**Kick-off: worm gear speed reducer for conveyor drives**

Builders of small belt and roller conveyors want a right-angle worm gear reducer that takes a standard motor and drives a chain sprocket. They want one unit for several frames, and a motor they can change without draining the oil. We plan 4,000 a year, at a middle price: sound for years of shift work, with no luxury features.

**Drive**
- Motor: 0.75 kW, 1,750 rpm, fan-cooled, up to 18 kg, with its centre of mass 130 mm from its face.
- Motor face: NEMA 56C, with a 114.3 mm pilot, four 3/8 in bolts on a 149.2 mm circle, and a 15.875 mm shaft with a 3/16 in key.
- Sprocket speed 50 to 65 rpm, in either direction.
- At least 75 N·m at the sprocket, continuously.
- Chain pull up to 1,800 N across the output shaft, at the middle of its free end.
- Sprockets have a 25.4 mm bore, a 1/4 in key and hubs up to 35 mm long.

**Fitting**
- Frames carry four 3/8-16 bolts at 152.4 x 101.6 mm. Some hold the unit by its top and some by its bottom, and it must run either way up.
- Without the motor it must fit in 340 mm along the motor axis, 230 mm along the output shaft and 260 mm in height.
- Dry mass is 22 kg at most, so that two people can lift it into a frame.

**Surroundings**
- Dusty indoor halls, 5 to 40 °C. No oil may drip on the goods.

**Making**
We are a medium-sized power transmission maker. We turn, mill, grind, cut gears and assemble in house. Regular suppliers offer forgings, plastics moulding, castings in several metals, pressings, heat treatment, fabrication, coatings and all standard machine parts.

**Design reasoning**

**1. What the motor and the chain ask**

- 0.75 kW at 1,750 rpm is 4.1 N·m. A ratio of 30 gives 58 rpm, inside the 50 to 65 asked.
- With a worm mesh efficiency of 0.72, estimated at a friction of 0.03, the motor can push 4.09 x 30 x 0.72 = 88 N·m. I size the parts for 90 N·m, not 75.
- The chain adds 1,800 N on the free end of the shaft.

**2. One start, thirty teeth**

The worm has one start and the wheel 30 teeth of module 3. The wheel's pitch diameter is 90.3 mm, the worm's is 36.7 mm, and the axes are 65 mm apart.

- *Two starts and 60 teeth* in the same wheel need module 1.5. The lead angle stays at 4.7°, so friction is no better, and half-size teeth see twice the bending stress.
- *Module 2.5* gives a lighter wheel. I estimate 380 MPa of contact pressure for module 3, with one tooth bearing on a 20 mm line at 90 N·m. Centrifugally cast tin bronze allows about 425. Module 2.5 raises the force by 1.2 and cuts the flank radius by 1.2, so the pressure rises to about 456 MPa.

The mesh force is 2 x 90 / 0.0903 = 1,990 N. It turns the wheel and pushes the worm along its axis.

**3. A one-piece case on the given bolts**

The bolt pattern sets the base: 182 x 124 mm leaves 6.4 mm of iron between the threads and the front and rear faces. The same four holes are in the top, in two cast ribs 10 mm high that run front to rear. The motor flange stands 2.5 mm above the top face, where it would foul a frame plate that reaches over it; the ribs hold the plate 7.5 mm clear. They end 1.5 mm short of the front and rear faces, which leaves 4.9 mm of iron beside their threads. The worm lies above the wheel in the normal position.

- *A case split through the output shaft* makes assembly easy. But its joint cuts that shaft's bearing seats, and a long seam must hold splashed oil.
- *A closed case with covers* keeps each seat whole. The 101.5 mm wheel enters through a 112 mm front opening, and the 42.7 mm worm through a 50 mm side bore. I choose this.

**4. Thrust, and end play that can be set**

Deep-groove ball bearings could carry the thrust, but their axial play comes as made. Opposed tapered rollers let us set it with shims, and they also carry the chain.

- On the output shaft, a collar behind the wheel and a spacer in front are both 30.86 mm long, so the wheel sits midway between the bearings. The pack under the front cover sets 0.08 mm of play.
- Shims under the blind cover set the worm to 0.15 mm cold, because warming may take up 0.11 mm.
- The gaskets are hard polyester, so tightening the bolts does not change the setting. Whether they creep when hot is still open.

The output shaft is C45. Its weakest section where the moments are high is a 24.83 mm relief groove. Adding the peak moments of chain (94 N·m), mesh (50) and wheel side force (5), though they fall at different places, gives 149 N·m / 1,503 mm³ = 99 MPa. With 30 MPa of torsion the combined stress is about 112 MPa, roughly a third of the steel's yield. But the bending reverses every turn: fatigue at the groove, whose corner radius isn't in the model yet, at the key seats and at the press fits is still to be worked out.

**5. A motor that comes off dry**

- *A hollow worm* that takes the motor's shaft would save most of the bell's length. But it joins two shafts rigidly, each in its own bearings, so any error at the pilot bends them every turn.
- *A bell with a toothed coupling* fits the length allowed. Two steel hubs mesh with a floating nylon sleeve, whose play takes up small errors.

The bell is 111 mm long and its seals stay in place when the motor leaves. The hub and sleeve teeth are pointed, so they find their mesh blind. The motor's moment at the bell's foot is 18 x 9.81 x 0.241 = 43 N·m, which puts about 1 MPa in the 6 mm wall.

**6. Oil, either way up**

- With the worm above, a side port sets the level and the wheel dips about 42 mm. With the worm below, a rear port sets it, and the oil stands about 3 mm below the worm's top.
- Six equal ports take five plugs and a vent, which goes in the highest port.
- With the worm above, its bearings stand clear of the oil. A sprung steel arch catches what the worm throws and leads it to a cast gutter. From there it runs through ways beside the bearing cups and notches in the spigots of the blind cover and the bell. The arch also screens the vent.
- Two double-lip seals in a row close each shaft exit against dust and drips.
- About 230 W is lost (750 W less 85 N·m x 6.1 rad/s). I estimate a 70 K rise in still air, so a hall at 40 °C makes 110 °C. Above about 25 °C in the hall, nitrile seals would depend on the draught of the motor's fan. The seals are therefore fluorocarbon, which costs more but stands about 200 °C. The coupling sleeve is a heat-stabilised nylon, and the oil a synthetic rated for 130 °C, 20 K above my estimate because a guard holds heat in.

**7. How each piece is made at 4,000 a year**

- **Housing, covers, bell:** sand-cast grey iron, machined and painted. They need draft, even walls and stock on the joint faces. The housing takes one core, held through its three openings.
- **Worm:** 16MnCr5, turned, threaded, carburised, journals ground, flanks polished. It needs centre holes, reliefs, and necks below the thread's root.
- **Wheel:** centrifugally cast phosphor bronze, turned, broached, teeth milled on an indexer. The root must be round enough for a ball mill. This is slow; a hob of the worm's size, fed in radially, is the first saving to look at.
- **Output shaft:** turned, key seats milled, journals and seal track ground.
- **Spacer:** turned from steel tube with parallel ends.
- **Hubs:** C45, turned, broached, toothed and tapped.
- **Sleeve:** moulded in heat-stabilised PA6, with teeth drafted both ways from a middle ridge.
- **Shield:** laser-cut spring strip, rolled wider than it sits.
- **Gaskets and shims:** die-cut polyester.
- **Bought:** four tapered bearings, four seals, twelve 5/16-18 flange bolts, plugs, vent, keys and set screws.

**8. Order of assembly**

1. Seat the rear output cup. Bend the shield in through the front opening, one foot in the rear gutter, and spring the other over the front lip.
2. Fit key, wheel, spacer and both cones to the output shaft, and pass the group in.
3. Press the seals and push the cup into the front cover, choose the pack, and bolt up.
4. Press the motor-side cone on the worm and screw the worm in through the wheel's throat. Press on the other cone through the left bore, with the motor end backed up.
5. Fit the right cup, gasket and shim, then the bell with its seals, bolted from inside.
6. Fit the left cup, choose the shims, and bolt on the blind cover.
7. Fit the plugs and the vent, fill, run and leak-test.
8. Key the hub to the worm and tighten its screw through the hole in the bell.
9. On site, push the sleeve onto the worm's hub, key the other hub to the motor and bolt the motor on. If the worm is to run below, move the vent to the port that is then highest and top up the oil to the rear level port.

**9. Check against the brief**

| Target | Verdict |
|---|---|
| 50 to 65 rpm, both ways | Met: 58 rpm |
| 75 N·m continuous | Not shown yet: about 85 after seal drag, on estimated friction and before bearing and churning losses; torque, heat and wear in continuous running to be tested |
| Chain pull 1,800 N | Static shaft stress is a third of yield; fatigue to be worked out, bearing life to be tested |
| 56C motor, 18 kg | Met: 114.35 mm pilot bore, 10.5 mm holes; about 1 MPa in the bell, where grey iron stands 100 or more |
| Sprocket hub 35 mm | Met: shaft stands out 49.3 mm, keyway 42 mm |
| Frame bolts, top or bottom | Met: the top ribs hold the frame plate 7.5 mm clear of the motor flange |
| Runs either way up | Ports provided; oil feed to be tested |
| 340 x 230 x 260 mm | Met without the guard: 303 x 207 x 235 |
| 22 kg dry | Met without the guard: 19.4 kg |
| Motor off without draining | Met |
| No drips, dusty halls | To be tested |
| 5 to 40 °C | Not met where people can reach the case, until it has a guard; seals and oil are rated above the estimated 40 + 70 = 110 °C, to be tested |
| Middle price, 4,000 a year | Not costed; milling time for the wheels to be worked out |
| Years of shift work | Not shown: rests on the shaft's fatigue, bearing life and wheel wear above |

Needed before release:

- **Heat run.** The 70 K rise is an estimate. Seals, sleeve, gaskets and oil are to be tested at full load in 40 °C air, and end play and bolt torque checked afterwards.
- **Shaft fatigue.** The groove needs a corner radius, and fatigue must be worked out with it. If it falls short, the shaft needs a larger radius or a stronger steel.
- **Guard.** Iron that hot burns the hand: where people can reach the case it needs a perforated guard, which the model that follows doesn't have. Still to be worked out are the faces that each frame leaves in reach, how the guard stands off the iron and clears the sprocket within the 37 x 23 x 25 mm and 2.6 kg left, and how plugs and vent stay within reach. The heat run must be repeated with the guard on.

Weak spots still open:

- **Oil quantity.** The fill with the worm above is only about 0.94 litres, against about 1.2 with it below. The oil's change interval must be set from the heat run.
- **Worm end play.** 0.15 mm is loose when cold. If the worm knocks on reversing, the shims must be matched to the warming measured.
- **Worm flanks.** They are not ground, so they keep any distortion from hardening. If the contact pattern on the wheel is poor, they must be ground.
- **Vent with the worm below.** It then sits where no shield covers it, so the test for drips must be run this way up too.

design.py (build123d, millimetres) builds the pieces and their assembly, and ends with product, the parts list, where each made piece names the folder of its shop programs. Its other words: bodies: what moves as one, the first standing still; joins: how the copies of a body hold; joints: a tree, each at 0 in the pose drawn; flexible: thin and springy; couples: gears, screws, belts and cables; order: each copy with the way it comes from, and how far; show: about six seconds of the product at work; stands: false if it is held, hung or bolted down; mounted: what a wall, door or bench holds; part_of: the larger machine; yearly: how many are made in a year; spec: the ratings, loads, sizes and flows of such a product; turn: leaves its place by turning; lead: screwed in along its way. Part 1 of 2:

FILE: design.py
"""Worm gear speed reducer, 30:1, right-hand build with a C-face motor adapter."""
import math

from build123d import *


# Gear set: a single-start, right-hand worm over a bronze wheel
MODULE, TEETH, PRESSURE_ANGLE, SHIFT = 3, 30, 20, 0.5  # normal module
WORM_PITCH_D, WORM_LENGTH, WORM_BEVEL, BACKLASH = 36.7, 54, 4, 0.3
WHEEL_FACE, WHEEL_WEB, WHEEL_RIM_D, WHEEL_HUB_D, WHEEL_HUB = 24, 16, 68, 46, 28
THROAT, WHEEL_BEVEL, CROWN = 1.1, 2, 0.02  # CROWN eases the flanks at the ends of the teeth
LEAD_ANGLE = math.degrees(math.asin(MODULE / WORM_PITCH_D))
LEAD = math.pi * MODULE / math.cos(math.radians(LEAD_ANGLE))
WHEEL_PITCH_D = TEETH * LEAD / math.pi
WORM_D, WORM_ROOT_D = WORM_PITCH_D + 2 * MODULE, WORM_PITCH_D - 2.5 * MODULE
THROAT_D = WHEEL_PITCH_D + 2 * (1 + SHIFT) * MODULE
CENTRES = round((WORM_PITCH_D + WHEEL_PITCH_D) / 2 + SHIFT * MODULE, 2)

# Threads: major diameter, pitch
BOLT_THREAD, MOUNT_THREAD = (7.94, 1.411), (9.525, 1.588)  # 5/16-18 and 3/8-16 UNC
PIPE_THREAD, PIPE_DRILL = (16.8, 1.411), 15.1  # 3/8-18 NPSF, pitch diameter 15.88: the straight port in which a tapered 3/8 NPT plug wedges
SET_THREAD = (4.17, 0.794)  # No. 8-32 UNC

# Bought parts
BOLT_HEX, BOLT_HEAD, BOLT_FLANGE_D, PLUG_PROUD, PLUG_SOCKET = 12.7, 7, 17.2, 3, 7.94
BOLT_LENGTH, BOLT_HOLE, PLUG_LENGTH, VENT_HEX, VENT_HEAD, VENT_HOLE = 22.2, 8.7, 10.5, 19.05, 7, 4
CUP_D, RACE_D, CUP_SHOULDER_D = 50, 45, 43
OUT_PLAY, IN_PLAY = 0.08, 0.15  # end play, set cold; the worm loses up to 0.11 as it warms
OUT_BEARING = (25.4, 13.65, 14.26, 9.53, 15)  # 07100/07196: bore, mean width as fitted (sold as 13.5 +0.2), cone, cup, race angle
IN_BEARING = (21.43, 17.53, 18.29, 13.97, 11)  # M12649/M12610
OUT_SEAL_D, IN_SEAL_D, SEAL_WIDTH, SEAL_STOP, SEAL_PRESS = 41.28, 34.93, 6.35, 2, 0.1
WOODRUFF_D, WOODRUFF_HEIGHT, WOODRUFF_DEPTH = 22.2, 9.5, 6.3  # No. 807 to ANSI B17.2
IN_KEY, IN_KEY_LENGTH, SET_LENGTH, SET_SOCKET = 4.76, 25.4, 4.76, 1.98
PRESS, SNUG, KEY_PLAY, KEY_SLIP = 0.03, 0.02, 0.2, 0.05

# Joints: hard polyester shim stock, laid with gasket paste. Each unit gets the pack that gives its end play:
# gaskets of 0.25 or 0.4 and shims together make 0.2 to 1 in steps of 0.05 at the front; shims alone are added under the blind cover.
FRONT_GASKET, SIDE_GASKET, SHIM, GASKET_PLAY = 0.4, 0.4, 0.1, 0.2
FRONT_JOINT, SIDE_JOINT = FRONT_GASKET + SHIM, SIDE_GASKET + SHIM

# Housing
HEIGHT, DEPTH, OUT_Z = 225, 124, 79.5
BAND_WIDTH, BAND_HEIGHT, BAND_R = 182, 24, 11
WAIST_WIDTH, WAIST_R, RAMP, RAMP_R = 172, 9, 8, 6
DRAFT, EDGE, PAD, PAD_SLOPE = 2, 0.8, 1.5, 45
MOUNT_X, MOUNT_Y, TOP_PORT_Z = 152.4, 101.6, 205
MOUNT_DEPTH = 16  # the bottom has the same four holes as the top
RIB, RIB_WIDTH, RIB_INSET = 10, 26, 1.5  # ribs round the top holes hold a frame plate clear of the motor flange
WALL, CORE_R, BLEND, OPENING_D, BOLT_DEPTH, DRAIN_Z = 8, 6, 3, 112, 16, 20
REAR_BOSS_D, REAR_BOSS_TOP_D, REAR_BOSS, REAR_LAND, REAR_RELIEF = 86, 72, 7, 4.5, 2
SEAT_BOSS_D, WORM_BOSS_D, BOLT_BOSS_D, BOSS_LENGTH = 68, 82, 18, 26
CORNER_BOSS, CORNER_BOSS_HEIGHT = 10, 28
REAR_LEVEL_X, REAR_LEVEL_Z = 42, 118  # the level port for mounting with the worm below
WORM_SEAT_D = CUP_D + SNUG  # the worm's cups slide as the end play is set
WORM_Z = OUT_Z + CENTRES
FRONT_FACE, SIDE_FACE = DEPTH / 2 + PAD, WAIST_WIDTH / 2 + PAD

# Oil for the worm's bearings: what the worm throws runs down shield and walls into a gutter round the case,
# along ways beside the cups, and through notches in the spigots to the seals and the rollers' small ends
GUTTER_Z, GUTTER_WIDTH, GUTTER_DEPTH, GUTTER_WALL, GUTTER_R, GUTTER_END = WORM_Z + 4, 9, 6, 6, 2, 28
OIL_WAY, OIL_WAY_SPAN, OIL_WAY_DEPTH, NOTCH_DEPTH = 8, 65, 16, 2.5

# Covers: across flats, corner cut, bolt square
FRONT_PLATE = (137, 25, 95.25)
SIDE_PLATE = (76, 14, 46)
COVER, COVER_R, COVER_BOSS_D, COVER_BOSS, SHAFT_HOLE = 9.5, 2, 76, 1.2, 32
SPIGOT, SPIGOT_WALL, SIDE_SPIGOT, RING_BORE, SPOT_D, SPOT = 6, 7, 6.4, 41, 19, 0.4
FRONT_SPIGOT_D, SIDE_SPIGOT_D = OPENING_D - 0.1, CUP_D - 0.04
LEAD_IN, POCKET_DRAFT, POCKET_FLOOR = 0.5, 15, -1

# Motor adapter, NEMA 56C face
ADAPTER_LENGTH, FLANGE_D, FLANGE = 111, 166, 8.5
PILOT_D, PILOT_DEPTH, MOTOR_CIRCLE, MOTOR_HOLE = 114.35, 5, 149.2, 10.5  # the holes clear the motor's four 3/8-16 bolts
BELL_SMALL_D, BELL_LARGE_D, BELL_MOUTH_D, BELL_R, FOOT = 95, 127, 109, 5, 2.5
BELL_WALL, BELL_FLOOR, BELL_KNEE, ACCESS_D, INPUT_HOLE = 6, 11, 75, 11.5, 28

# Shafts
OUT_D, OUT_END, END_CHAMFER, CENTRE_D = 25.4, 124, 1.5, 5.5
OUT_KEY, OUT_KEY_DEPTH, OUT_POSE = 6.35, 3.6, 270  # keyway for a 1/4 in square key, pointing down
OUT_KEY_LENGTH = 42
WHEEL_BORE, WHEEL_PRESS, WHEEL_PILOT = 27, 0.04, 6
SPACER_D, SPACER_LENGTH, SPACER_BORE = 31.75, 30.86, 25.5
IN_D, NECK_D, IN_KEY_DEPTH, RELIEF, RELIEF_DEPTH = 19.05, 27, 2.7, 2, 0.3
OUT_SHOULDER = WHEEL_HUB / 2 + SPACER_LENGTH
OUT_SEAT = OUT_SHOULDER + OUT_BEARING[1] + OUT_PLAY / 2
SEAT_MOUTH = OUT_SEAT - OUT_BEARING[3] - 1
IN_SEAT = SIDE_FACE + SIDE_JOINT - SIDE_SPIGOT
IN_SHOULDER = IN_SEAT - IN_BEARING[1] - IN_PLAY / 2
FLANGE_X = SIDE_FACE + SIDE_JOINT + ADAPTER_LENGTH

# Gear coupling
HUB_MODULE, HUB_TEETH, HUB_WIDTH, HUB_BEVEL, HUB_BACKLASH = 1.5, 24, 14.3, 1, 0.15
MOTOR_SHAFT_D, HUB_DEPTH, HUB_GAP = 15.875, 57.15, 5.55  # NEMA 56C shaft
SLEEVE_D, SLEEVE_LENGTH, SLEEVE_RIDGE, SLEEVE_PLAY, SLEEVE_DRAFT = 45, 28, 3.5, 0.3, 0.7
POINT = 2.5  # depth of the vees that point the teeth
IN_END = FLANGE_X - HUB_DEPTH

# Splash shield
SHIELD, SHIELD_LENGTH, SHIELD_GRIP, SHIELD_PLAY = 0.5, 64, 0.2, 1.5
STOP, STOP_WIDTH, STOP_HEIGHT = 4.5, 7, 12  # lugs on the front and rear walls, at the shield's ends
SHIELD_R = DEPTH / 2 - WALL + SHIELD_GRIP
SHIELD_Z = HEIGHT - WALL - SHIELD_PLAY - SHIELD_R
SHIELD_LEG = SHIELD_Z - GUTTER_Z - GUTTER_R / 2  # its feet stand in the round of the floor

ON_BASE = (Align.CENTER, Align.CENTER, Align.MIN)
OUT_AXIS = Plane((0, 0, OUT_Z), x_dir=(1, 0, 0), z_dir=(0, -1, 0))
REAR_AXIS = Plane((0, 0, OUT_Z), x_dir=(-1, 0, 0), z_dir=(0, 1, 0))
IN_AXIS = Plane((0, 0, WORM_Z), x_dir=(0, 1, 0), z_dir=(1, 0, 0))
BLIND_AXIS = Plane((0, 0, WORM_Z), x_dir=(0, -1, 0), z_dir=(-1, 0, 0))
FILL_PORT = Plane((0, -DEPTH / 2, TOP_PORT_Z), x_dir=(0, 0, 1), z_dir=(0, -1, 0))
LEVEL_PORT = Plane((WAIST_WIDTH / 2, 0, OUT_Z), x_dir=(0, 0, 1), z_dir=(1, 0, 0))
DRAIN_PORT = Plane((0, DEPTH / 2, DRAIN_Z), x_dir=(0, 0, 1), z_dir=(0, 1, 0))
VENT_PORT = Plane((0, DEPTH / 2, TOP_PORT_Z), x_dir=(0, 0, 1), z_dir=(0, 1, 0))
BLIND_PORT = Plane((-WAIST_WIDTH / 2, 0, OUT_Z), x_dir=(0, 0, 1), z_dir=(-1, 0, 0))  # drain or vent when the worm stands upright
REAR_LEVEL_PORT = Plane((REAR_LEVEL_X, DEPTH / 2, REAR_LEVEL_Z), x_dir=(0, 0, 1), z_dir=(0, 1, 0))
PLUGGED_PORTS = (FILL_PORT, LEVEL_PORT, DRAIN_PORT, BLIND_PORT, REAR_LEVEL_PORT)


def tan(degrees):
    return math.tan(math.radians(degrees))


def bolt_square(plate):
    return GridLocations(plate[2], plate[2], 2, 2)


def octagon(plate, grow=0):
    with BuildSketch() as outline:
        Rectangle(plate[0] + 2 * grow, plate[0] + 2 * grow)
        chamfer(outline.vertices(), plate[1] + grow * (2 - math.sqrt(2)))
    return outline.sketch


def turned(corners):
    """A solid of revolution about z through corners (diameter, z) or (diameter, z, radius)."""
    with BuildPart() as body:
        with BuildSketch(Plane.XZ) as section:
            Polygon(*[(c[0] / 2, c[1]) for c in corners], align=None)
            for d, z, radius in (c for c in corners if len(c) == 3):
                fillet(section.vertices().sort_by_distance((d / 2, z, 0))[0], radius)
        revolve(axis=Axis.Z)
    return body.part


def bore(corners):
    """The same, filled to the axis."""
    return turned([(0, corners[0][1]), *corners, (0, corners[-1][1])])


def tapped_hole(thread, depth):
    """A blind tapped hole from z = 0 down; the drill goes two pitches further."""
    d, pitch = thread
    core, floor = d - pitch, -depth - 2 * pitch
    return turned([(0, 0), (d, 0), (d, -depth), (core, -depth), (core, floor), (0, floor - core / 2 / tan(70))])


def gear_outline(module, teeth, thinning, tip_d, root_d):
    """Involute teeth, the first one on +x."""
    pitch_r, alpha = module * teeth / 2, math.radians(PRESSURE_ANGLE)
    base_r = pitch_r * math.cos(alpha)

    def flank(r, tooth, side):
        phi = math.acos(min(base_r / r, 1))
        half = (math.pi * module / 2 - thinning) / (2 * pitch_r) + math.tan(alpha) - alpha - math.tan(phi) + phi
        angle = 2 * math.pi * tooth / teeth + side * half
        return r * math.cos(angle), r * math.sin(angle)

    radii = [(root_d + (tip_d - root_d) * k / 5) / 2 for k in range(6)]
    with BuildSketch() as outline:
        with BuildLine():
            for tooth in range(teeth):
                rising, falling = ([flank(r, tooth, side) for r in radii] for side in (-1, 1))
                Spline(rising)
                RadiusArc(rising[-1], falling[-1], -tip_d / 2)
                Spline(falling)
                RadiusArc(falling[0], flank(radii[0], tooth + 1, -1), -root_d / 2)
        make_face()
    return outline.sketch


# Housing


def housing_plan(width, radius, depth=DEPTH):
    """The outline from above: the sides are drafted both ways from the parting at mid depth."""
    x, y = width / 2, depth / 2
    narrow = x - y * tan(DRAFT)
    with BuildSketch() as plan:
        Polygon((x, 0), (narrow, y), (-narrow, y), (-x, 0), (-narrow, -y), (narrow, -y), align=None)
        fillet([v for v in plan.vertices() if abs(v.Y) > 1], radius)
    return plan.sketch


def housing_outside():
    """The solid outer form: two bands, a waist, three pads and the rear boss."""
    band, waist = housing_plan(BAND_WIDTH, BAND_R), housing_plan(WAIST_WIDTH, WAIST_R)
    rows = [(0, band), (BAND_HEIGHT, band), (BAND_HEIGHT + RAMP, waist)]
    rows += [(HEIGHT - z, plan) for z, plan in reversed(rows)]
    with BuildPart() as body:
        loft([Pos(Z=z) * plan for z, plan in rows], ruled=True)
        level = body.edges().filter_by(Plane.XY).filter_by_position(Axis.Z, 1, HEIGHT - 1)
        fillet([e for e in level if abs(e.center().X) > 1], RAMP_R)
        for face, plate in ((OUT_AXIS.offset(FRONT_FACE), FRONT_PLATE), (IN_AXIS.offset(SIDE_FACE), SIDE_PLATE), (BLIND_AXIS.offset(SIDE_FACE), SIDE_PLATE)):
            with BuildSketch(face.offset(-3 * PAD)):
                add(octagon(plate, 3 * PAD * tan(PAD_SLOPE)))
            extrude(amount=3 * PAD, taper=PAD_SLOPE)
        with Locations(REAR_AXIS.offset(DEPTH / 2)):
            add(turned([(0, -1), (REAR_BOSS_D + 6, -1), (REAR_BOSS_D + 6, 0), (REAR_BOSS_D, 0, 2), (REAR_BOSS_D - 0.5, REAR_LAND), (REAR_BOSS_TOP_D, REAR_BOSS), (0, REAR_BOSS)]))
    return body.part


def boss(d, top, foot):
    """A drafted round boss, blended into a wall just short of its foot."""
    root = d + 2 * (foot - top) * tan(DRAFT)
    return turned([(0, top), (d, top, 1.5), (root, foot, BLEND + 1), (root + 4 * BLEND, foot), (root + 4 * BLEND, foot + 1), (0, foot + 1)])


def gutter():
    """A shelf with a lip, all round the oil room."""
    width, depth = WAIST_WIDTH - 2 * (WALL + GUTTER_WIDTH), DEPTH - 2 * (WALL + GUTTER_WIDTH)
    with BuildPart() as shelf:
        with BuildSketch(Plane.XY.offset(GUTTER_Z)):
            Rectangle(WAIST_WIDTH, DEPTH)
        extrude(amount=-GUTTER_WALL)
        with BuildSketch(Plane.XY.offset(GUTTER_Z)):
            RectangleRounded(width, depth, GUTTER_WALL + BLEND)
        extrude(amount=GUTTER_DEPTH)
        with BuildSketch(Plane.XY.offset(GUTTER_Z)):
            RectangleRounded(width - 2 * GUTTER_WALL, depth - 2 * GUTTER_WALL, BLEND)
        extrude(amount=2 * GUTTER_DEPTH, both=True, mode=Mode.SUBTRACT)
        fillet([e for e in shelf.edges().filter_by(Plane.XY) if abs(e.center().X) < width / 2 + 1 and abs(e.center().Y) < depth / 2 + 1], GUTTER_R)
    return shelf.part


def housing_room():
    """The cored oil room, with its gutter, and bosses behind the bearing seats and the tapped holes."""
    with BuildPart() as room:
        with BuildSketch(Plane.XZ) as section:
            with Locations((0, HEIGHT / 2)):
                Rectangle(WAIST_WIDTH - 2 * WALL, HEIGHT - 2 * WALL)
            fillet(section.vertices(), CORE_R + BLEND)
        extrude(amount=DEPTH / 2 - WALL, taper=DRAFT / 2, both=True)
        walls = room.edges().group_by(Axis.Y)
        fillet(walls[0] + walls[-1], CORE_R)
        add(gutter(), mode=Mode.SUBTRACT)
        fillet(room.edges(Select.NEW), GUTTER_R)
        size = 4 * CORNER_BOSS
        for z in (CORNER_BOSS_HEIGHT - size / 2, HEIGHT - CORNER_BOSS_HEIGHT + size / 2):
            with BuildPart(mode=Mode.SUBTRACT) as corners:
                with Locations((0, 0, z)), GridLocations(MOUNT_X + size / 2, MOUNT_Y + size / 2, 2, 2):
                    Box(size, size, size)
                fillet(corners.edges(), WALL)
            fillet(room.edges(Select.NEW), BLEND)
        with BuildPart(mode=Mode.SUBTRACT):
            with Locations(IN_AXIS, BLIND_AXIS):
                add(boss(WORM_BOSS_D, SIDE_FACE - BOSS_LENGTH, WAIST_WIDTH / 2 - WALL + 0.5))
            for axis in (IN_AXIS, BLIND_AXIS):  # the gutter runs on into both flanks of each boss
                with BuildSketch(axis.offset(WAIST_WIDTH / 2 - WALL - GUTTER_WIDTH)):
                    floor, slope = GUTTER_Z - WORM_Z, WORM_BOSS_D * tan(15)
                    Polygon((GUTTER_END, floor), (WORM_BOSS_D, floor), (GUTTER_END + slope, floor + WORM_BOSS_D), align=None)
                    mirror(about=Plane.YZ)
                extrude(amount=WALL + GUTTER_WIDTH, mode=Mode.SUBTRACT)
        with Locations(REAR_AXIS):
            add(boss(SEAT_BOSS_D, SEAT_MOUTH, DEPTH / 2 - WALL + 0.5), mode=Mode.SUBTRACT)
        with Locations(OUT_AXIS), bolt_square(FRONT_PLATE):
            add(boss(BOLT_BOSS_D, FRONT_FACE - BOSS_LENGTH, DEPTH / 2 - WALL + 0.5), mode=Mode.SUBTRACT)
        for axis in (OUT_AXIS, REAR_AXIS):
            with BuildSketch(axis.offset(DEPTH / 2 - WALL)), Locations((0, SHIELD_Z + STOP_HEIGHT / 3 - OUT_Z)), GridLocations(SHIELD_LENGTH + SHIELD_PLAY + STOP_WIDTH, 0, 2, 1):
                RectangleRounded(STOP_WIDTH, STOP_HEIGHT, 2)
            extrude(amount=-STOP, taper=DRAFT, mode=Mode.SUBTRACT)
    return room.part


def mount_rib():
    """A rib round two of the top mounting holes, drafted like the housing."""
    with BuildPart() as rib:
        with BuildSketch():
            add(housing_plan(RIB_WIDTH, WAIST_R, DEPTH - 2 * RIB_INSET))
        extrude(amount=RIB)
        chamfer(rib.edges().group_by(Axis.Z)[-1], EDGE)
    return rib.part


def make_housing():
    with BuildPart() as housing:
        add(housing_outside())
        ends = housing.edges().group_by(Axis.Z)
        chamfer(ends[0] + ends[-1], EDGE)
        with Locations((0, 0, HEIGHT)), GridLocations(MOUNT_X, 0, 2, 1):
            add(mount_rib())
        add(housing_room(), mode=Mode.SUBTRACT)
        for axis, d, face in ((IN_AXIS, WORM_SEAT_D, SIDE_FACE), (BLIND_AXIS, WORM_SEAT_D, SIDE_FACE), (OUT_AXIS, OPENING_D, FRONT_FACE)):
            with Locations(axis.offset(face)):
                CounterSinkHole(d / 2, d / 2 + LEAD_IN, face, counter_sink_angle=90)
        with BuildSketch(IN_AXIS.offset(SIDE_FACE), BLIND_AXIS.offset(SIDE_FACE)), Locations((0, OIL_WAY / 2)):
            SlotOverall(OIL_WAY_SPAN, OIL_WAY)
        extrude(amount=-OIL_WAY_DEPTH, mode=Mode.SUBTRACT)
        with Locations(REAR_AXIS):
            add(bore([(CUP_D + 2 * LEAD_IN, SEAT_MOUTH), (CUP_D, SEAT_MOUTH + LEAD_IN), (CUP_D, OUT_SEAT), (CUP_SHOULDER_D, OUT_SEAT), (CUP_SHOULDER_D, OUT_SEAT + REAR_RELIEF)]), mode=Mode.SUBTRACT)
        bolt_hole, mount_hole = tapped_hole(BOLT_THREAD, BOLT_DEPTH), tapped_hole(MOUNT_THREAD, MOUNT_DEPTH)
        with Locations(OUT_AXIS.offset(FRONT_FACE)), bolt_square(FRONT_PLATE):
            add(bolt_hole, mode=Mode.SUBTRACT)
        with Locations(IN_AXIS.offset(SIDE_FACE), BLIND_AXIS.offset(SIDE_FACE)), bolt_square(SIDE_PLATE):
            add(bolt_hole, mode=Mode.SUBTRACT)
        with Locations(Plane.XY.offset(HEIGHT + RIB), -Plane.XY), GridLocations(MOUNT_X, MOUNT_Y, 2, 2):
            add(mount_hole, mode=Mode.SUBTRACT)
        with Locations(*PLUGGED_PORTS, VENT_PORT):
            Cylinder(PIPE_THREAD[0] / 2, 2 * (WALL + CORE_R), mode=Mode.SUBTRACT)
    return housing.part


# Covers and adapter: z = 0 is the joint face, and +z points away from the housing

COVER_SEAT, COVER_HUB = OUT_SEAT - FRONT_FACE - FRONT_JOINT, SEAT_MOUTH - FRONT_FACE - FRONT_JOINT
OUT_SEAL_FLOOR, IN_SEAL_FLOOR = COVER + COVER_BOSS - SEAL_STOP, BELL_FLOOR - SEAL_STOP
FLANGE_BACK, ACCESS_Z = ADAPTER_LENGTH - FLANGE, ADAPTER_LENGTH - HUB_DEPTH - HUB_WIDTH / 2 + 3
SPIGOT_BORE = OPENING_D - 2 * SPIGOT_WALL
COVER_GROOVE = [(SEAT_BOSS_D + 2 * COVER_HUB * tan(2 * DRAFT), COVER_HUB), (SEAT_BOSS_D, POCKET_FLOOR, BLEND), (SPIGOT_BORE - 2 * SPIGOT * tan(POCKET_DRAFT), POCKET_FLOOR, BLEND), (SPIGOT_BORE, -SPIGOT)]
COVER_BORE = [(CUP_D + 2 * LEAD_IN, COVER_HUB), (CUP_D, COVER_HUB + LEAD_IN), (CUP_D, COVER_SEAT), (CUP_SHOULDER_D, COVER_SEAT), (OUT_SEAL_D, COVER_SEAT + 1.5),
              (OUT_SEAL_D, OUT_SEAL_FLOOR), (SHAFT_HOLE, OUT_SEAL_FLOOR), (SHAFT_HOLE, COVER + COVER_BOSS)]

BLIND_POCKET = [(0, POCKET_FLOOR), (RING_BORE - 2 * SIDE_SPIGOT * tan(POCKET_DRAFT), POCKET_FLOOR, BLEND), (RING_BORE, -SIDE_SPIGOT)]
ADAPTER_BORE = [(RING_BORE, -SIDE_SPIGOT), (RING_BORE, 1.5 - SIDE_SPIGOT), (IN_SEAL_D + 2 * LEAD_IN, 1.5 - SIDE_SPIGOT), (IN_SEAL_D, 2.5 - SIDE_SPIGOT),
                (IN_SEAL_D, IN_SEAL_FLOOR), (INPUT_HOLE, IN_SEAL_FLOOR), (INPUT_HOLE, BELL_FLOOR)]


def spigot(d, length):
    """Corners of a locating spigot, from its tip to the joint face."""
    return [(d - 2 * LEAD_IN, -length), (d, LEAD_IN - length), (d, 0)]


def oil_notches():  # cast across a side spigot's end, level with the oil ways
    with BuildPart() as notch:
        with BuildSketch(Plane.YZ) as section, Locations((0, NOTCH_DEPTH - SIDE_SPIGOT)):
            Trapezoid(2 * OIL_WAY + 4, 2 * NOTCH_DEPTH, 90 - POCKET_DRAFT, align=(Align.CENTER, Align.MAX))
            fillet(section.vertices().group_by(Axis.Y)[-1], 2)
        extrude(amount=OIL_WAY_SPAN / 2, both=True)
    return notch.part

def cover_plate(plate):
    """An eight-sided plate, drafted, with rounded edges."""
    with BuildPart() as cover:
        with BuildSketch():
            add(octagon(plate))
        extrude(amount=COVER, taper=2 * DRAFT)
        fillet(cover.edges().filter_by_position(Axis.Z, 1, COVER), COVER_R)
    return cover.part


def bolt_seats(plate, z):
    """Four clearance holes, spot-faced down to z."""
    with BuildPart() as holes:
        with Locations((0, 0, z)), bolt_square(plate):
            Cylinder(SPOT_D / 2, 2 * COVER, align=ON_BASE)
            Cylinder(BOLT_HOLE / 2, 2 * z)
    return holes.part


def front_plate():
    with BuildPart() as plate:
        add(cover_plate(FRONT_PLATE))
        with BuildSketch(Plane.XY.offset(COVER)):
            Circle(COVER_BOSS_D / 2)
        extrude(amount=COVER_BOSS, taper=45)
    return plate.part


def make_front_cover():
    with BuildPart() as cover:
        add(front_plate())
        add(turned([(0, COVER_HUB), *COVER_GROOVE, *spigot(FRONT_SPIGOT_D, SPIGOT), (FRONT_SPIGOT_D, 1), (0, 1)]))
        add(bore(COVER_BORE), mode=Mode.SUBTRACT)
        add(bolt_seats(FRONT_PLATE, COVER - SPOT), mode=Mode.SUBTRACT)
    return cover.part


def make_blind_cover():
    with BuildPart() as cover:
        add(cover_plate(SIDE_PLATE))
        add(turned([*BLIND_POCKET, *spigot(SIDE_SPIGOT_D, SIDE_SPIGOT), (SIDE_SPIGOT_D, 1), (0, 1)]))
        add([bolt_seats(SIDE_PLATE, COVER - SPOT), oil_notches()], mode=Mode.SUBTRACT)
    return cover.part


def bell_d(z):
    """Outside diameter of the adapter's cone."""
    return BELL_SMALL_D + (BELL_LARGE_D - BELL_SMALL_D) * (z - FOOT) / (FLANGE_BACK - FOOT)


BELL_OUTSIDE = [(0, FOOT), (BELL_SMALL_D, FOOT, BELL_R), (BELL_LARGE_D, FLANGE_BACK, BLEND)]
BELL_INSIDE = [(BELL_MOUTH_D, ADAPTER_LENGTH - PILOT_DEPTH), (bell_d(BELL_KNEE) - 2 * BELL_WALL, BELL_KNEE), (bell_d(BELL_FLOOR) - 2 * BELL_WALL, BELL_FLOOR, BLEND), (0, BELL_FLOOR)]
FLANGE_RIM = [(FLANGE_D - 2 * LEAD_IN, ADAPTER_LENGTH), (FLANGE_D, ADAPTER_LENGTH - LEAD_IN), (FLANGE_D, FLANGE_BACK + LEAD_IN), (FLANGE_D - 2 * LEAD_IN, FLANGE_BACK)]
PILOT = [(PILOT_D + 2 * EDGE, ADAPTER_LENGTH), (PILOT_D, ADAPTER_LENGTH - EDGE), (PILOT_D, ADAPTER_LENGTH - PILOT_DEPTH)]


def make_adapter():
    with BuildPart() as adapter:
        add(turned([*BELL_OUTSIDE, *reversed(FLANGE_RIM), *PILOT, *BELL_INSIDE]))
        with BuildSketch():
            add(octagon(SIDE_PLATE))
        extrude(amount=FOOT + 1, taper=-2 * DRAFT)
        add(bore(spigot(SIDE_SPIGOT_D, SIDE_SPIGOT)))
        add(bore(ADAPTER_BORE), mode=Mode.SUBTRACT)
        add([bolt_seats(SIDE_PLATE, BELL_FLOOR - SPOT), oil_notches()], mode=Mode.SUBTRACT)
        with Locations((0, 0, ADAPTER_LENGTH)), PolarLocations(MOTOR_CIRCLE / 2, 4, 45):
            Hole(MOTOR_HOLE / 2, FLANGE)
        with Locations(Plane.YZ.shift_origin((0, 0, ACCESS_Z))):  # over the hub's set screw and the end of its teeth, too small for a finger
            Cylinder(ACCESS_D / 2, FLANGE_D / 2, align=ON_BASE, mode=Mode.SUBTRACT)
    return adapter.part


def make_gasket(plate, bore_d, thickness):
    with BuildPart() as gasket:
        with BuildSketch():
            add(octagon(plate))
            fillet(vertices(), COVER_R)
            Circle((bore_d + GASKET_PLAY) / 2, mode=Mode.SUBTRACT)
            with bolt_square(plate):
                Circle(BOLT_HOLE / 2, mode=Mode.SUBTRACT)
        extrude(amount=thickness)
    return gasket.part


def make_shield():  # an arch over the worm, sprung against the front and rear walls; it stands in the gutter
    with BuildPart() as shield:
        with BuildSketch(Plane.YZ):
            for r, mode in ((SHIELD_R, Mode.ADD), (SHIELD_R - SHIELD, Mode.SUBTRACT)):
                with BuildLine():
                    RadiusArc((-r, 0), (r, 0), r)
                    Polyline((r, 0), (r, -SHIELD_LEG), (-r, -SHIELD_LEG), (-r, 0))
                make_face(mode=mode)
        extrude(amount=SHIELD_LENGTH / 2, both=True)
    return shield.part


# Shafts and gears: z = 0 is the middle of the mesh, and the keys lie on +x

CENTRE_DEPTH = CENTRE_D / 2 / tan(30)
IN_JOURNAL_END, OUT_JOURNAL_END = IN_SHOULDER + IN_BEARING[2] + LEAD_IN, OUT_SHOULDER + OUT_BEARING[2]
IN_KEY_END = IN_END - IN_KEY_LENGTH - IN_KEY / 2
WORM_PHASE = LEAD / 4  # where a groove crosses +x


def relief(d, shoulder, way):
    """Corners of a grinding relief, from the shoulder outward."""
    low = d - 2 * RELIEF_DEPTH
    return [(low, shoulder), (low, shoulder + way * RELIEF), (d, shoulder + way * RELIEF)]


def keyseat(width, depth, d, start, end):
    """An end-milled keyway, round at start and open at the shaft's end."""
    with BuildPart() as seat:
        with BuildSketch(Plane.YZ.offset(d / 2 - depth)):
            with Locations((0, (start + end + width) / 2)):
                SlotOverall(end + width - start, width, rotation=90)
        extrude(amount=width)
    return seat.part


def make_worm():
    # The flanks are finish-turned, hardened and polished, not ground
    journal, half = IN_BEARING[0] + PRESS, WORM_LENGTH / 2
    right = [(WORM_D, half - WORM_BEVEL), (NECK_D, half), (NECK_D, IN_SHOULDER), *relief(journal, IN_SHOULDER, 1), (journal, IN_JOURNAL_END - LEAD_IN)]
    left = [(d, -z) for d, z in reversed([*right, (journal - 2 * LEAD_IN, IN_JOURNAL_END), (CENTRE_D, IN_JOURNAL_END), (0, IN_JOURNAL_END - CENTRE_DEPTH)])]
    end = [(IN_D - SNUG, IN_JOURNAL_END + LEAD_IN), (IN_D - SNUG, IN_END - END_CHAMFER), (IN_D - END_CHAMFER, IN_END), (CENTRE_D, IN_END), (0, IN_END - CENTRE_DEPTH)]
    start = WORM_PHASE - 4 * LEAD
    flanks = [(d / 2, LEAD / 4 + (d - WORM_PITCH_D) / 2 * tan(PRESSURE_ANGLE)) for d in (WORM_ROOT_D, WORM_D + 1)]
    with BuildPart() as groove:
        with BuildSketch(Plane.XZ):
            Polygon(*[(r, start - w) for r, w in flanks], *[(r, start + w) for r, w in reversed(flanks)], align=None)
        with BuildLine():
            Helix(LEAD, LEAD, WORM_PITCH_D / 2, center=(0, 0, start))
        sweep(is_frenet=True)
    with BuildPart() as worm:
        add(turned(left + right + end))
        for turn in range(8):
            add(Pos(Z=turn * LEAD) * groove.part, mode=Mode.SUBTRACT)
        add(keyseat(IN_KEY, IN_KEY_DEPTH, IN_D, IN_KEY_END, IN_END), mode=Mode.SUBTRACT)
    return worm.part


THROAT_R, ROOT_R = CENTRES - THROAT_D / 2, WORM_D / 2 + MODULE / 3  # both about the worm's axis; the root's round lies below the worm's tip
THROAT_HALF = math.sqrt(THROAT_R**2 - (THROAT_R - THROAT) ** 2)
WHEEL_D = THROAT_D + 2 * THROAT
WHEEL_RECESS = [(WHEEL_HUB_D, WHEEL_HUB / 2), (WHEEL_HUB_D + 3, WHEEL_WEB / 2, BLEND), (WHEEL_RIM_D - 2, WHEEL_WEB / 2, BLEND), (WHEEL_RIM_D, WHEEL_FACE / 2)]
WHEEL_KEYWAY = WHEEL_BORE / 2 - WOODRUFF_DEPTH + WOODRUFF_HEIGHT + KEY_PLAY


def wheel_flank(z, depth, side):
    """The point of a gap on +x that meets the worm at z across the wheel and at a depth from the worm's axis: there the thread's normal passes through the pitch point."""
    r, climb = math.hypot(depth, z), LEAD / (2 * math.pi)
    half = LEAD / 4 + BACKLASH / 2 + CROWN * (2 * z / WHEEL_FACE) ** 2 - (r - WORM_PITCH_D / 2) * tan(PRESSURE_ANGLE)
    place, slope = side * half + climb * math.atan(z / depth), -side * tan(PRESSURE_ANGLE) * depth / r - climb * z / r**2
    along = (CENTRES - WHEEL_PITCH_D / 2 - depth) / slope
    return Vector(CENTRES - depth, along).rotate(Axis.Z, math.degrees((place - along) / (WHEEL_PITCH_D / 2)))


def tooth_gap():
    """Flanks and root wrap the worm, so that the teeth touch it along lines across the face."""
    with BuildPart() as gap:
        for z in (k * (WHEEL_FACE + 1) / 6 for k in range(-3, 4)):
            foot, root = (math.sqrt(r**2 - z**2) for r in (ROOT_R - MODULE / 6, ROOT_R))
            left, right = ([wheel_flank(z, THROAT_R + (foot - THROAT_R) * k / 5, side) for k in range(6)] for side in (-1, 1))
            with BuildSketch(Plane.XY.offset(z)):
                with BuildLine():
                    Spline(left)
                    ThreePointArc(left[-1], (left[-1] + right[-1]).normalized() * (CENTRES - root), right[-1])
                    Spline(right)
                    Line(right[0], left[0])
                make_face()
        loft()
    return gap.part


def make_wheel():
    # The gaps have the form that a hob of the worm's size cuts when it is fed in radially; they are milled
    side = [(WHEEL_BORE, WHEEL_HUB / 2 - LEAD_IN), (WHEEL_BORE + 2 * LEAD_IN, WHEEL_HUB / 2), *WHEEL_RECESS, (WHEEL_D - 2 * WHEEL_BEVEL, WHEEL_FACE / 2), (WHEEL_D, WHEEL_FACE / 2 - WHEEL_BEVEL)]
    gap = tooth_gap()
    with BuildPart() as wheel:
        add(turned(side + [(c[0], -c[1], *c[2:]) for c in reversed(side)]))
        Torus(CENTRES, THROAT_R, mode=Mode.SUBTRACT)
        with PolarLocations(0, TEETH, 180 / TEETH):
            add(gap, mode=Mode.SUBTRACT)
        Box(WHEEL_KEYWAY, OUT_KEY + KEY_SLIP, WHEEL_HUB, align=(Align.MIN, Align.CENTER, Align.CENTER), mode=Mode.SUBTRACT)
    return wheel.part


WOODRUFF_X = WHEEL_BORE / 2 - WOODRUFF_DEPTH + WOODRUFF_D / 2
WHEEL_SEAT_D, WHEEL_SEAT_END = WHEEL_BORE + WHEEL_PRESS, WHEEL_HUB / 2 - LEAD_IN
WHEEL_PILOT_D, WHEEL_PILOT_Z = WHEEL_BORE - 2 * SNUG, WHEEL_SEAT_END - WHEEL_PILOT


def make_output_shaft():
    """Wheel and cones are pressed on, and each passes freely to its own seat. The wheel's seat begins with a pilot, so that the key enters before the fit bites."""
    seat, slip, collar = OUT_D + PRESS, OUT_D - SNUG, -WHEEL_HUB / 2
    with BuildPart() as shaft:
        add(turned([(0, CENTRE_DEPTH - OUT_JOURNAL_END), (CENTRE_D, -OUT_JOURNAL_END), (seat - 2 * LEAD_IN, -OUT_JOURNAL_END), (seat, LEAD_IN - OUT_JOURNAL_END),
                    *reversed(relief(seat, -OUT_SHOULDER, -1)), (SPACER_D, -OUT_SHOULDER), (SPACER_D, collar), *relief(WHEEL_SEAT_D, collar, 1), (WHEEL_SEAT_D, WHEEL_PILOT_Z),
                    (WHEEL_PILOT_D, WHEEL_PILOT_Z), (WHEEL_PILOT_D, WHEEL_SEAT_END), *relief(seat, WHEEL_SEAT_END, 1), (seat, OUT_JOURNAL_END), (slip, OUT_JOURNAL_END),
                    (slip, OUT_END - END_CHAMFER), (slip - 2 * END_CHAMFER, OUT_END), (CENTRE_D, OUT_END), (0, OUT_END - CENTRE_DEPTH)]))
        add(keyseat(OUT_KEY, OUT_KEY_DEPTH, OUT_D, OUT_END - OUT_KEY_LENGTH, OUT_END), mode=Mode.SUBTRACT)
        with Locations((WOODRUFF_X, 0, 0)):
            Cylinder(WOODRUFF_D / 2, OUT_KEY, rotation=(90, 0, 0), mode=Mode.SUBTRACT)
    return shaft.part


def make_spacer():
    with BuildPart() as spacer:
        Cylinder(SPACER_D / 2, SPACER_LENGTH, align=ON_BASE)
        Hole(SPACER_BORE / 2)
        chamfer(spacer.edges().filter_by(GeomType.CIRCLE), RELIEF_DEPTH)
    return spacer.part


# Coupling

HUB_PITCH_D = HUB_MODULE * HUB_TEETH
HUB_D, HUB_ROOT_D = HUB_PITCH_D + 2 * HUB_MODULE, HUB_PITCH_D - 2.5 * HUB_MODULE


def key_top(shaft_d):
    return shaft_d / 2 - IN_KEY_DEPTH + IN_KEY


def vee(length):
    """A 90 degree groove along x in the face z = 0. One in each gap points the teeth, so that they find their mesh."""
    with BuildPart() as groove:
        with BuildSketch(Plane.YZ):
            Polygon((0, -POINT), (POINT, 0), (-POINT, 0), align=None)
        extrude(amount=length)
    return groove.part


def make_hub(shaft_d):
    with BuildPart() as hub:
        with BuildSketch():
            add(gear_outline(HUB_MODULE, HUB_TEETH, HUB_BACKLASH, HUB_D + 0.4, HUB_ROOT_D))
        extrude(amount=HUB_WIDTH / 2, both=True)
        side = [(shaft_d, HUB_WIDTH / 2), (HUB_D - 2 * HUB_BEVEL, HUB_WIDTH / 2), (HUB_D, HUB_WIDTH / 2 - HUB_BEVEL)]
        add(turned(side + [(d, -z) for d, z in reversed(side)]), mode=Mode.INTERSECT)
        with Locations((0, 0, HUB_WIDTH / 2)), PolarLocations(HUB_ROOT_D / 2, HUB_TEETH, 180 / HUB_TEETH):
            add(vee(HUB_D / 4), mode=Mode.SUBTRACT)
            Cone(POINT, 0, POINT, rotation=(180, 0, 0), align=ON_BASE, mode=Mode.SUBTRACT)
        Box(key_top(shaft_d) + KEY_PLAY, IN_KEY + KEY_SLIP, HUB_WIDTH, align=(Align.MIN, Align.CENTER, Align.CENTER), mode=Mode.SUBTRACT)
        with Locations(Plane.YZ):
            Cylinder(SET_THREAD[0] / 2, HUB_D, align=ON_BASE, mode=Mode.SUBTRACT)
    return hub.part


def sleeve_teeth():
    """The toothed room for one hub, drafted from the ridge to the mouth."""
    sections = []
    for z in (SLEEVE_RIDGE / 2, SLEEVE_LENGTH / 2):
        draft = 2 * (z - SLEEVE_RIDGE / 2) * tan(SLEEVE_DRAFT)
        sections.append(Pos(Z=z) * gear_outline(HUB_MODULE, HUB_TEETH, -SLEEVE_PLAY / 2 - draft, HUB_D + 2 * SLEEVE_PLAY + draft, HUB_PITCH_D - 2 * HUB_MODULE + 2 * SLEEVE_PLAY + draft))
    return loft(sections, ruled=True, mode=Mode.PRIVATE)


def make_sleeve():
    ridge_d = HUB_PITCH_D - 3 * HUB_MODULE
    end_d = SLEEVE_D - SLEEVE_LENGTH * tan(DRAFT)
    room = sleeve_teeth()
    with BuildPart() as sleeve:
        add(turned([(ridge_d, -SLEEVE_LENGTH / 2), (end_d, -SLEEVE_LENGTH / 2), (SLEEVE_D, 0), (end_d, SLEEVE_LENGTH / 2), (ridge_d, SLEEVE_LENGTH / 2)]))
        add([room, mirror(room, Plane.XY, mode=Mode.PRIVATE)], mode=Mode.SUBTRACT)
        with Locations(Plane.XY.offset(SLEEVE_LENGTH / 2), Plane.XY.reverse().offset(SLEEVE_LENGTH / 2)), PolarLocations(HUB_D / 2 + SLEEVE_PLAY, HUB_TEETH):
            add(vee(-3 * HUB_MODULE), mode=Mode.SUBTRACT)
    return sleeve.part


# Bought parts, modelled simply


def race_d(bearing, z):
    """The cup's raceway, z from the cone's back face."""
    return RACE_D - 2 * (z - bearing[1] + bearing[3]) * tan(bearing[4])


def make_cone(bearing):  # rollers and cage as one cone
    d, width, cone, cup, _ = bearing
    near, far = width - cup - 1, width - 1
    return turned([(d, 0), (d + 11, 0), (d + 11, near), (race_d(bearing, near), near), (race_d(bearing, far), far), (d + 6, far), (d + 6, cone), (d, cone)])


def make_cup(bearing):
    width, front = bearing[1], bearing[1] - bearing[3]
    return turned([(RACE_D, front), (CUP_D, front), (CUP_D, width), (race_d(bearing, width), width)])


def make_seal(d, outer):  # steel case, garter spring and rubber as one ring
    """The main lip points toward the oil (-z), the dust lip outward."""
    w, lip = -SEAL_WIDTH, d - 0.3
    return turned([(lip, 0), (outer + SEAL_PRESS, 0), (outer + SEAL_PRESS, w), (outer - 3, w), (outer - 3, -1.5), (d + 5, -1.5), (d + 5, w + 1), (d + 2, w + 1), (lip, w + 2), (d + 2, -2)])


def make_bolt():
    with BuildPart() as bolt:
        with BuildSketch():
            RegularPolygon(BOLT_HEX / 2, 6, major_radius=False)
        extrude(amount=BOLT_HEAD)
        dish = BOLT_HEX - 3
        add(turned([(0, 0), (BOLT_FLANGE_D, 0), (BOLT_FLANGE_D, BOLT_HEAD - 1.2), (BOLT_HEX, BOLT_HEAD), (dish, BOLT_HEAD), (dish - 1, BOLT_HEAD - 0.5), (0, BOLT_HEAD - 0.5)]), mode=Mode.INTERSECT)
        d, pitch = BOLT_THREAD
        add(bore([(d - pitch, -BOLT_LENGTH), (d, pitch / 2 - BOLT_LENGTH), (d, 0), (BOLT_FLANGE_D, 0), (BOLT_FLANGE_D, 1), (BOLT_HEX - 1, 2.4)]))
    return bolt.part


def make_socket_screw(thread, length, socket):
    """A set screw, or a pipe plug at the size at which its taper wedges, from its top face down."""
    d, pitch = thread
    with BuildPart() as screw:
        add(bore([(d - 2 * pitch, -length), (d, pitch - length), (d, -pitch / 2), (d - pitch, 0)]))
        with BuildSketch():
            RegularPolygon(socket / 2, 6, major_radius=False)
        extrude(amount=-0.6 * length, mode=Mode.SUBTRACT)
    return screw.part


def make_vent():
    d, pitch = PIPE_THREAD
    with BuildPart() as vent:
        add(bore([(d - 2 * pitch, -PLUG_LENGTH), (d, pitch - PLUG_LENGTH), (d, 0)]))
        with BuildSketch():
            RegularPolygon(VENT_HEX / 2, 6, major_radius=False)
        extrude(amount=VENT_HEAD)
        with Locations((0, 0, VENT_HEAD / 2)):
            Cylinder(VENT_HOLE / 2, PLUG_LENGTH + VENT_HEAD, align=(Align.CENTER, Align.CENTER, Align.MAX), mode=Mode.SUBTRACT)
            Cylinder(VENT_HOLE / 4, 2 * VENT_HEX, rotation=(90, 0, 0), mode=Mode.SUBTRACT)
    return vent.part


def make_woodruff_key():
    with BuildPart() as key:
        Cylinder(WOODRUFF_D / 2, OUT_KEY, rotation=(90, 0, 0))
        split(bisect_by=Plane.YZ.offset(WOODRUFF_HEIGHT - WOODRUFF_D / 2), keep=Keep.BOTTOM)
    return key.part


if __name__ == "__main__":
    front, rear, right, left = OUT_AXIS.location, REAR_AXIS.location, IN_AXIS.location, BLIND_AXIS.location
    output = front * Rot(Z=OUT_POSE)

    front_joint, right_joint, left_joint = front * Pos(Z=FRONT_FACE + FRONT_JOINT), right * Pos(Z=SIDE_FACE + SIDE_JOINT), left * Pos(Z=SIDE_FACE + SIDE_JOINT)
    worm_hub, motor_hub = right * Pos(Z=IN_END - HUB_WIDTH / 2), right * Pos(Z=IN_END + HUB_GAP + HUB_WIDTH / 2) * Rot(Y=180)
    hubs = ((worm_hub, IN_D), (motor_hub, MOTOR_SHAFT_D))
    closures = [(front_joint, FRONT_PLATE, COVER), (left_joint, SIDE_PLATE, COVER), (right_joint, SIDE_PLATE, BELL_FLOOR)]
    bolt_places = [joint * at * Pos(Z=thickness - SPOT) for joint, plate, thickness in closures for at in bolt_square(plate).local_locations]

    bolt, hub_key = make_bolt(), Box(IN_KEY, IN_KEY, IN_KEY_LENGTH)
    side_gasket, side_shim = make_gasket(SIDE_PLATE, CUP_D, SIDE_GASKET), make_gasket(SIDE_PLATE, CUP_D, SHIM)
    plug, set_screw = make_socket_screw(PIPE_THREAD, PLUG_LENGTH, PLUG_SOCKET), make_socket_screw(SET_THREAD, SET_LENGTH, SET_SOCKET)
    out_cone, out_cup, out_seal = make_cone(OUT_BEARING), make_cup(OUT_BEARING), make_seal(OUT_D, OUT_SEAL_D)
    in_cone, in_cup, in_seal = make_cone(IN_BEARING), make_cup(IN_BEARING), make_seal(IN_D, IN_SEAL_D)
    assembly = Compound(children=[
        Location() * make_housing(),  # Housing-1
        front_joint * make_front_cover(),  # Front cover-1
        left_joint * make_blind_cover(),  # Blind cover-1
        right_joint * make_adapter(),  # Motor adapter-1
        front * Pos(Z=FRONT_FACE) * make_gasket(FRONT_PLATE, OPENING_D, FRONT_GASKET),  # Front gasket-1
        front_joint * Pos(Z=-SHIM) * make_gasket(FRONT_PLATE, OPENING_D, SHIM),  # Front shim-1
        *[end * Pos(Z=SIDE_FACE) * side_gasket for end in (left, right)],  # Side gasket
        *[joint * Pos(Z=-SHIM) * side_shim for joint in (left_joint, right_joint)],  # Side shim
        Pos(Z=SHIELD_Z) * make_shield(),  # Splash shield-1
        right * make_worm(),  # Worm shaft-1
        output * make_output_shaft(),  # Output shaft-1
        output * make_wheel(),  # Worm wheel-1
        output * Pos(X=WOODRUFF_X) * make_woodruff_key(),  # Woodruff key-1
        output * Pos(Z=WHEEL_HUB / 2) * make_spacer(),  # Spacer-1
        *[end * Pos(Z=OUT_SHOULDER) * out_cone for end in (rear, front)],  # Output cone
        *[end * Pos(Z=OUT_SHOULDER + OUT_PLAY / 2) * out_cup for end in (rear, front)],  # Output cup
        *[end * Pos(Z=IN_SHOULDER) * in_cone for end in (left, right)],  # Input cone
        *[end * Pos(Z=IN_SHOULDER + IN_PLAY / 2) * in_cup for end in (left, right)],  # Input cup
        *[front_joint * Pos(Z=OUT_SEAL_FLOOR - k * SEAL_WIDTH) * out_seal for k in range(2)],  # Output seal
        *[right_joint * Pos(Z=IN_SEAL_FLOOR - k * SEAL_WIDTH) * in_seal for k in range(2)],  # Input seal
        *[place * bolt for place in bolt_places],  # Bolt
        *[port.location * Pos(Z=PLUG_PROUD) * plug for port in PLUGGED_PORTS],  # Pipe plug
        VENT_PORT.location * Pos(Z=PLUG_PROUD) * make_vent(),  # Vent plug-1
        *[hub * Pos(key_top(d) - IN_KEY / 2, 0, (HUB_WIDTH - IN_KEY_LENGTH) / 2) * hub_key for hub, d in hubs],  # Hub key
        worm_hub * make_hub(IN_D),  # Worm hub-1
        motor_hub * make_hub(MOTOR_SHAFT_D),  # Motor hub-1
        *[hub * Plane.YZ.offset(key_top(d) + SET_LENGTH).location * set_screw for hub, d in hubs],  # Set screw
        right * Pos(Z=IN_END + HUB_GAP / 2) * make_sleeve(),  # Coupling sleeve-1
    ])


def male(thread, length):
    return [{"male": True, "d": thread[0], "pitch": thread[1], "from": [0, 0, 0], "to": [0, 0, -length]}]


def copies(name, first, last):
    return [f"{name}-{k}" for k in range(first, last + 1)]


PAINT = "#85888a paint"  # the machined faces are masked and stay bright iron
FRONT, BACK, LEFT, RIGHT = [0, -1, 0], [0, 1, 0], [-1, 0, 0], [1, 0, 0]
product = {
    "name": "Worm gear speed reducer 30:1 with C-face motor adapter",
    "yearly": 4000,
    "part_of": "conveyor drive",
    "stands": False,
    "mounted": ["Housing-1"],
    "pieces": {
        "Housing": {"folder": "housing", "material": "cast iron", "finish": PAINT},
        "Front cover": {"folder": "front_cover", "material": "cast iron", "finish": PAINT},
        "Blind cover": {"folder": "blind_cover", "material": "cast iron", "finish": PAINT},
        "Motor adapter": {"folder": "motor_adapter", "material": "cast iron", "finish": PAINT},
        "Front gasket": {"folder": "front_gasket", "material": "PET", "finish": "grey plastic"},
        "Front shim": {"folder": "front_shim", "material": "PET", "finish": "grey plastic"},
        "Side gasket": {"folder": "side_gasket", "material": "PET", "finish": "grey plastic"},
        "Side shim": {"folder": "side_shim", "material": "PET", "finish": "grey plastic"},
        "Splash shield": {"folder": "splash_shield", "material": "spring steel", "finish": "steel", "flexible": True},
        "Worm shaft": {"folder": "worm_shaft", "material": "case-hardening steel 16MnCr5", "finish": "steel"},
        "Output shaft": {"folder": "output_shaft", "material": "steel C45", "finish": "steel"},
        "Worm wheel": {"folder": "worm_wheel", "material": "phosphor bronze", "finish": "bronze"},
        "Spacer": {"folder": "spacer", "material": "mild steel S235", "finish": "steel"},
        "Worm hub": {"folder": "worm_hub", "material": "steel C45", "finish": "blackened steel"},
        "Motor hub": {"folder": "motor_hub", "material": "steel C45", "finish": "blackened steel"},
        "Coupling sleeve": {"folder": "coupling_sleeve", "material": "PA6 heat-stabilised", "finish": "black plastic"},
        "Output cone": {"bought": "tapered roller bearing cone 07100", "material": "bearing steel 100Cr6", "finish": "steel"},
        "Output cup": {"bought": "tapered roller bearing cup 07196", "material": "bearing steel 100Cr6", "finish": "steel"},
        "Input cone": {"bought": "tapered roller bearing cone M12649", "material": "bearing steel 100Cr6", "finish": "steel"},
        "Input cup": {"bought": "tapered roller bearing cup M12610", "material": "bearing steel 100Cr6", "finish": "steel"},
        "Output seal": {"bought": "double-lip shaft seal 25.4 x 41.28 x 6.35, FKM, steel case", "material": "rubber FKM", "finish": "black rubber"},
        "Input seal": {"bought": "double-lip shaft seal 19.05 x 34.93 x 6.35, FKM, steel case", "material": "rubber FKM", "finish": "black rubber"},
        "Bolt": {"bought": "hex flange locking bolt 5/16-18 x 7/8 in, grade 5", "material": "steel", "finish": "blackened steel", "threads": male(BOLT_THREAD, BOLT_LENGTH)},
        "Pipe plug": {"bought": "hex socket pipe plug 3/8 NPT, with thread sealant", "material": "steel", "finish": "blackened steel", "threads": male(PIPE_THREAD, PLUG_LENGTH)},
        "Vent plug": {"bought": "breather vent plug 3/8 NPT", "material": "steel", "finish": "zinc steel", "threads": male(PIPE_THREAD, PLUG_LENGTH)},
        "Set screw": {"bought": "socket set screw No. 8-32 x 3/16 in, cup point, with locking patch", "material": "steel", "finish": "blackened steel", "threads": male(SET_THREAD, SET_LENGTH)},
        "Woodruff key": {"bought": "Woodruff key No. 807", "material": "steel C45", "finish": "steel"},
        "Hub key": {"bought": "square key 3/16 x 1 in", "material": "steel C45", "finish": "steel"},
    },
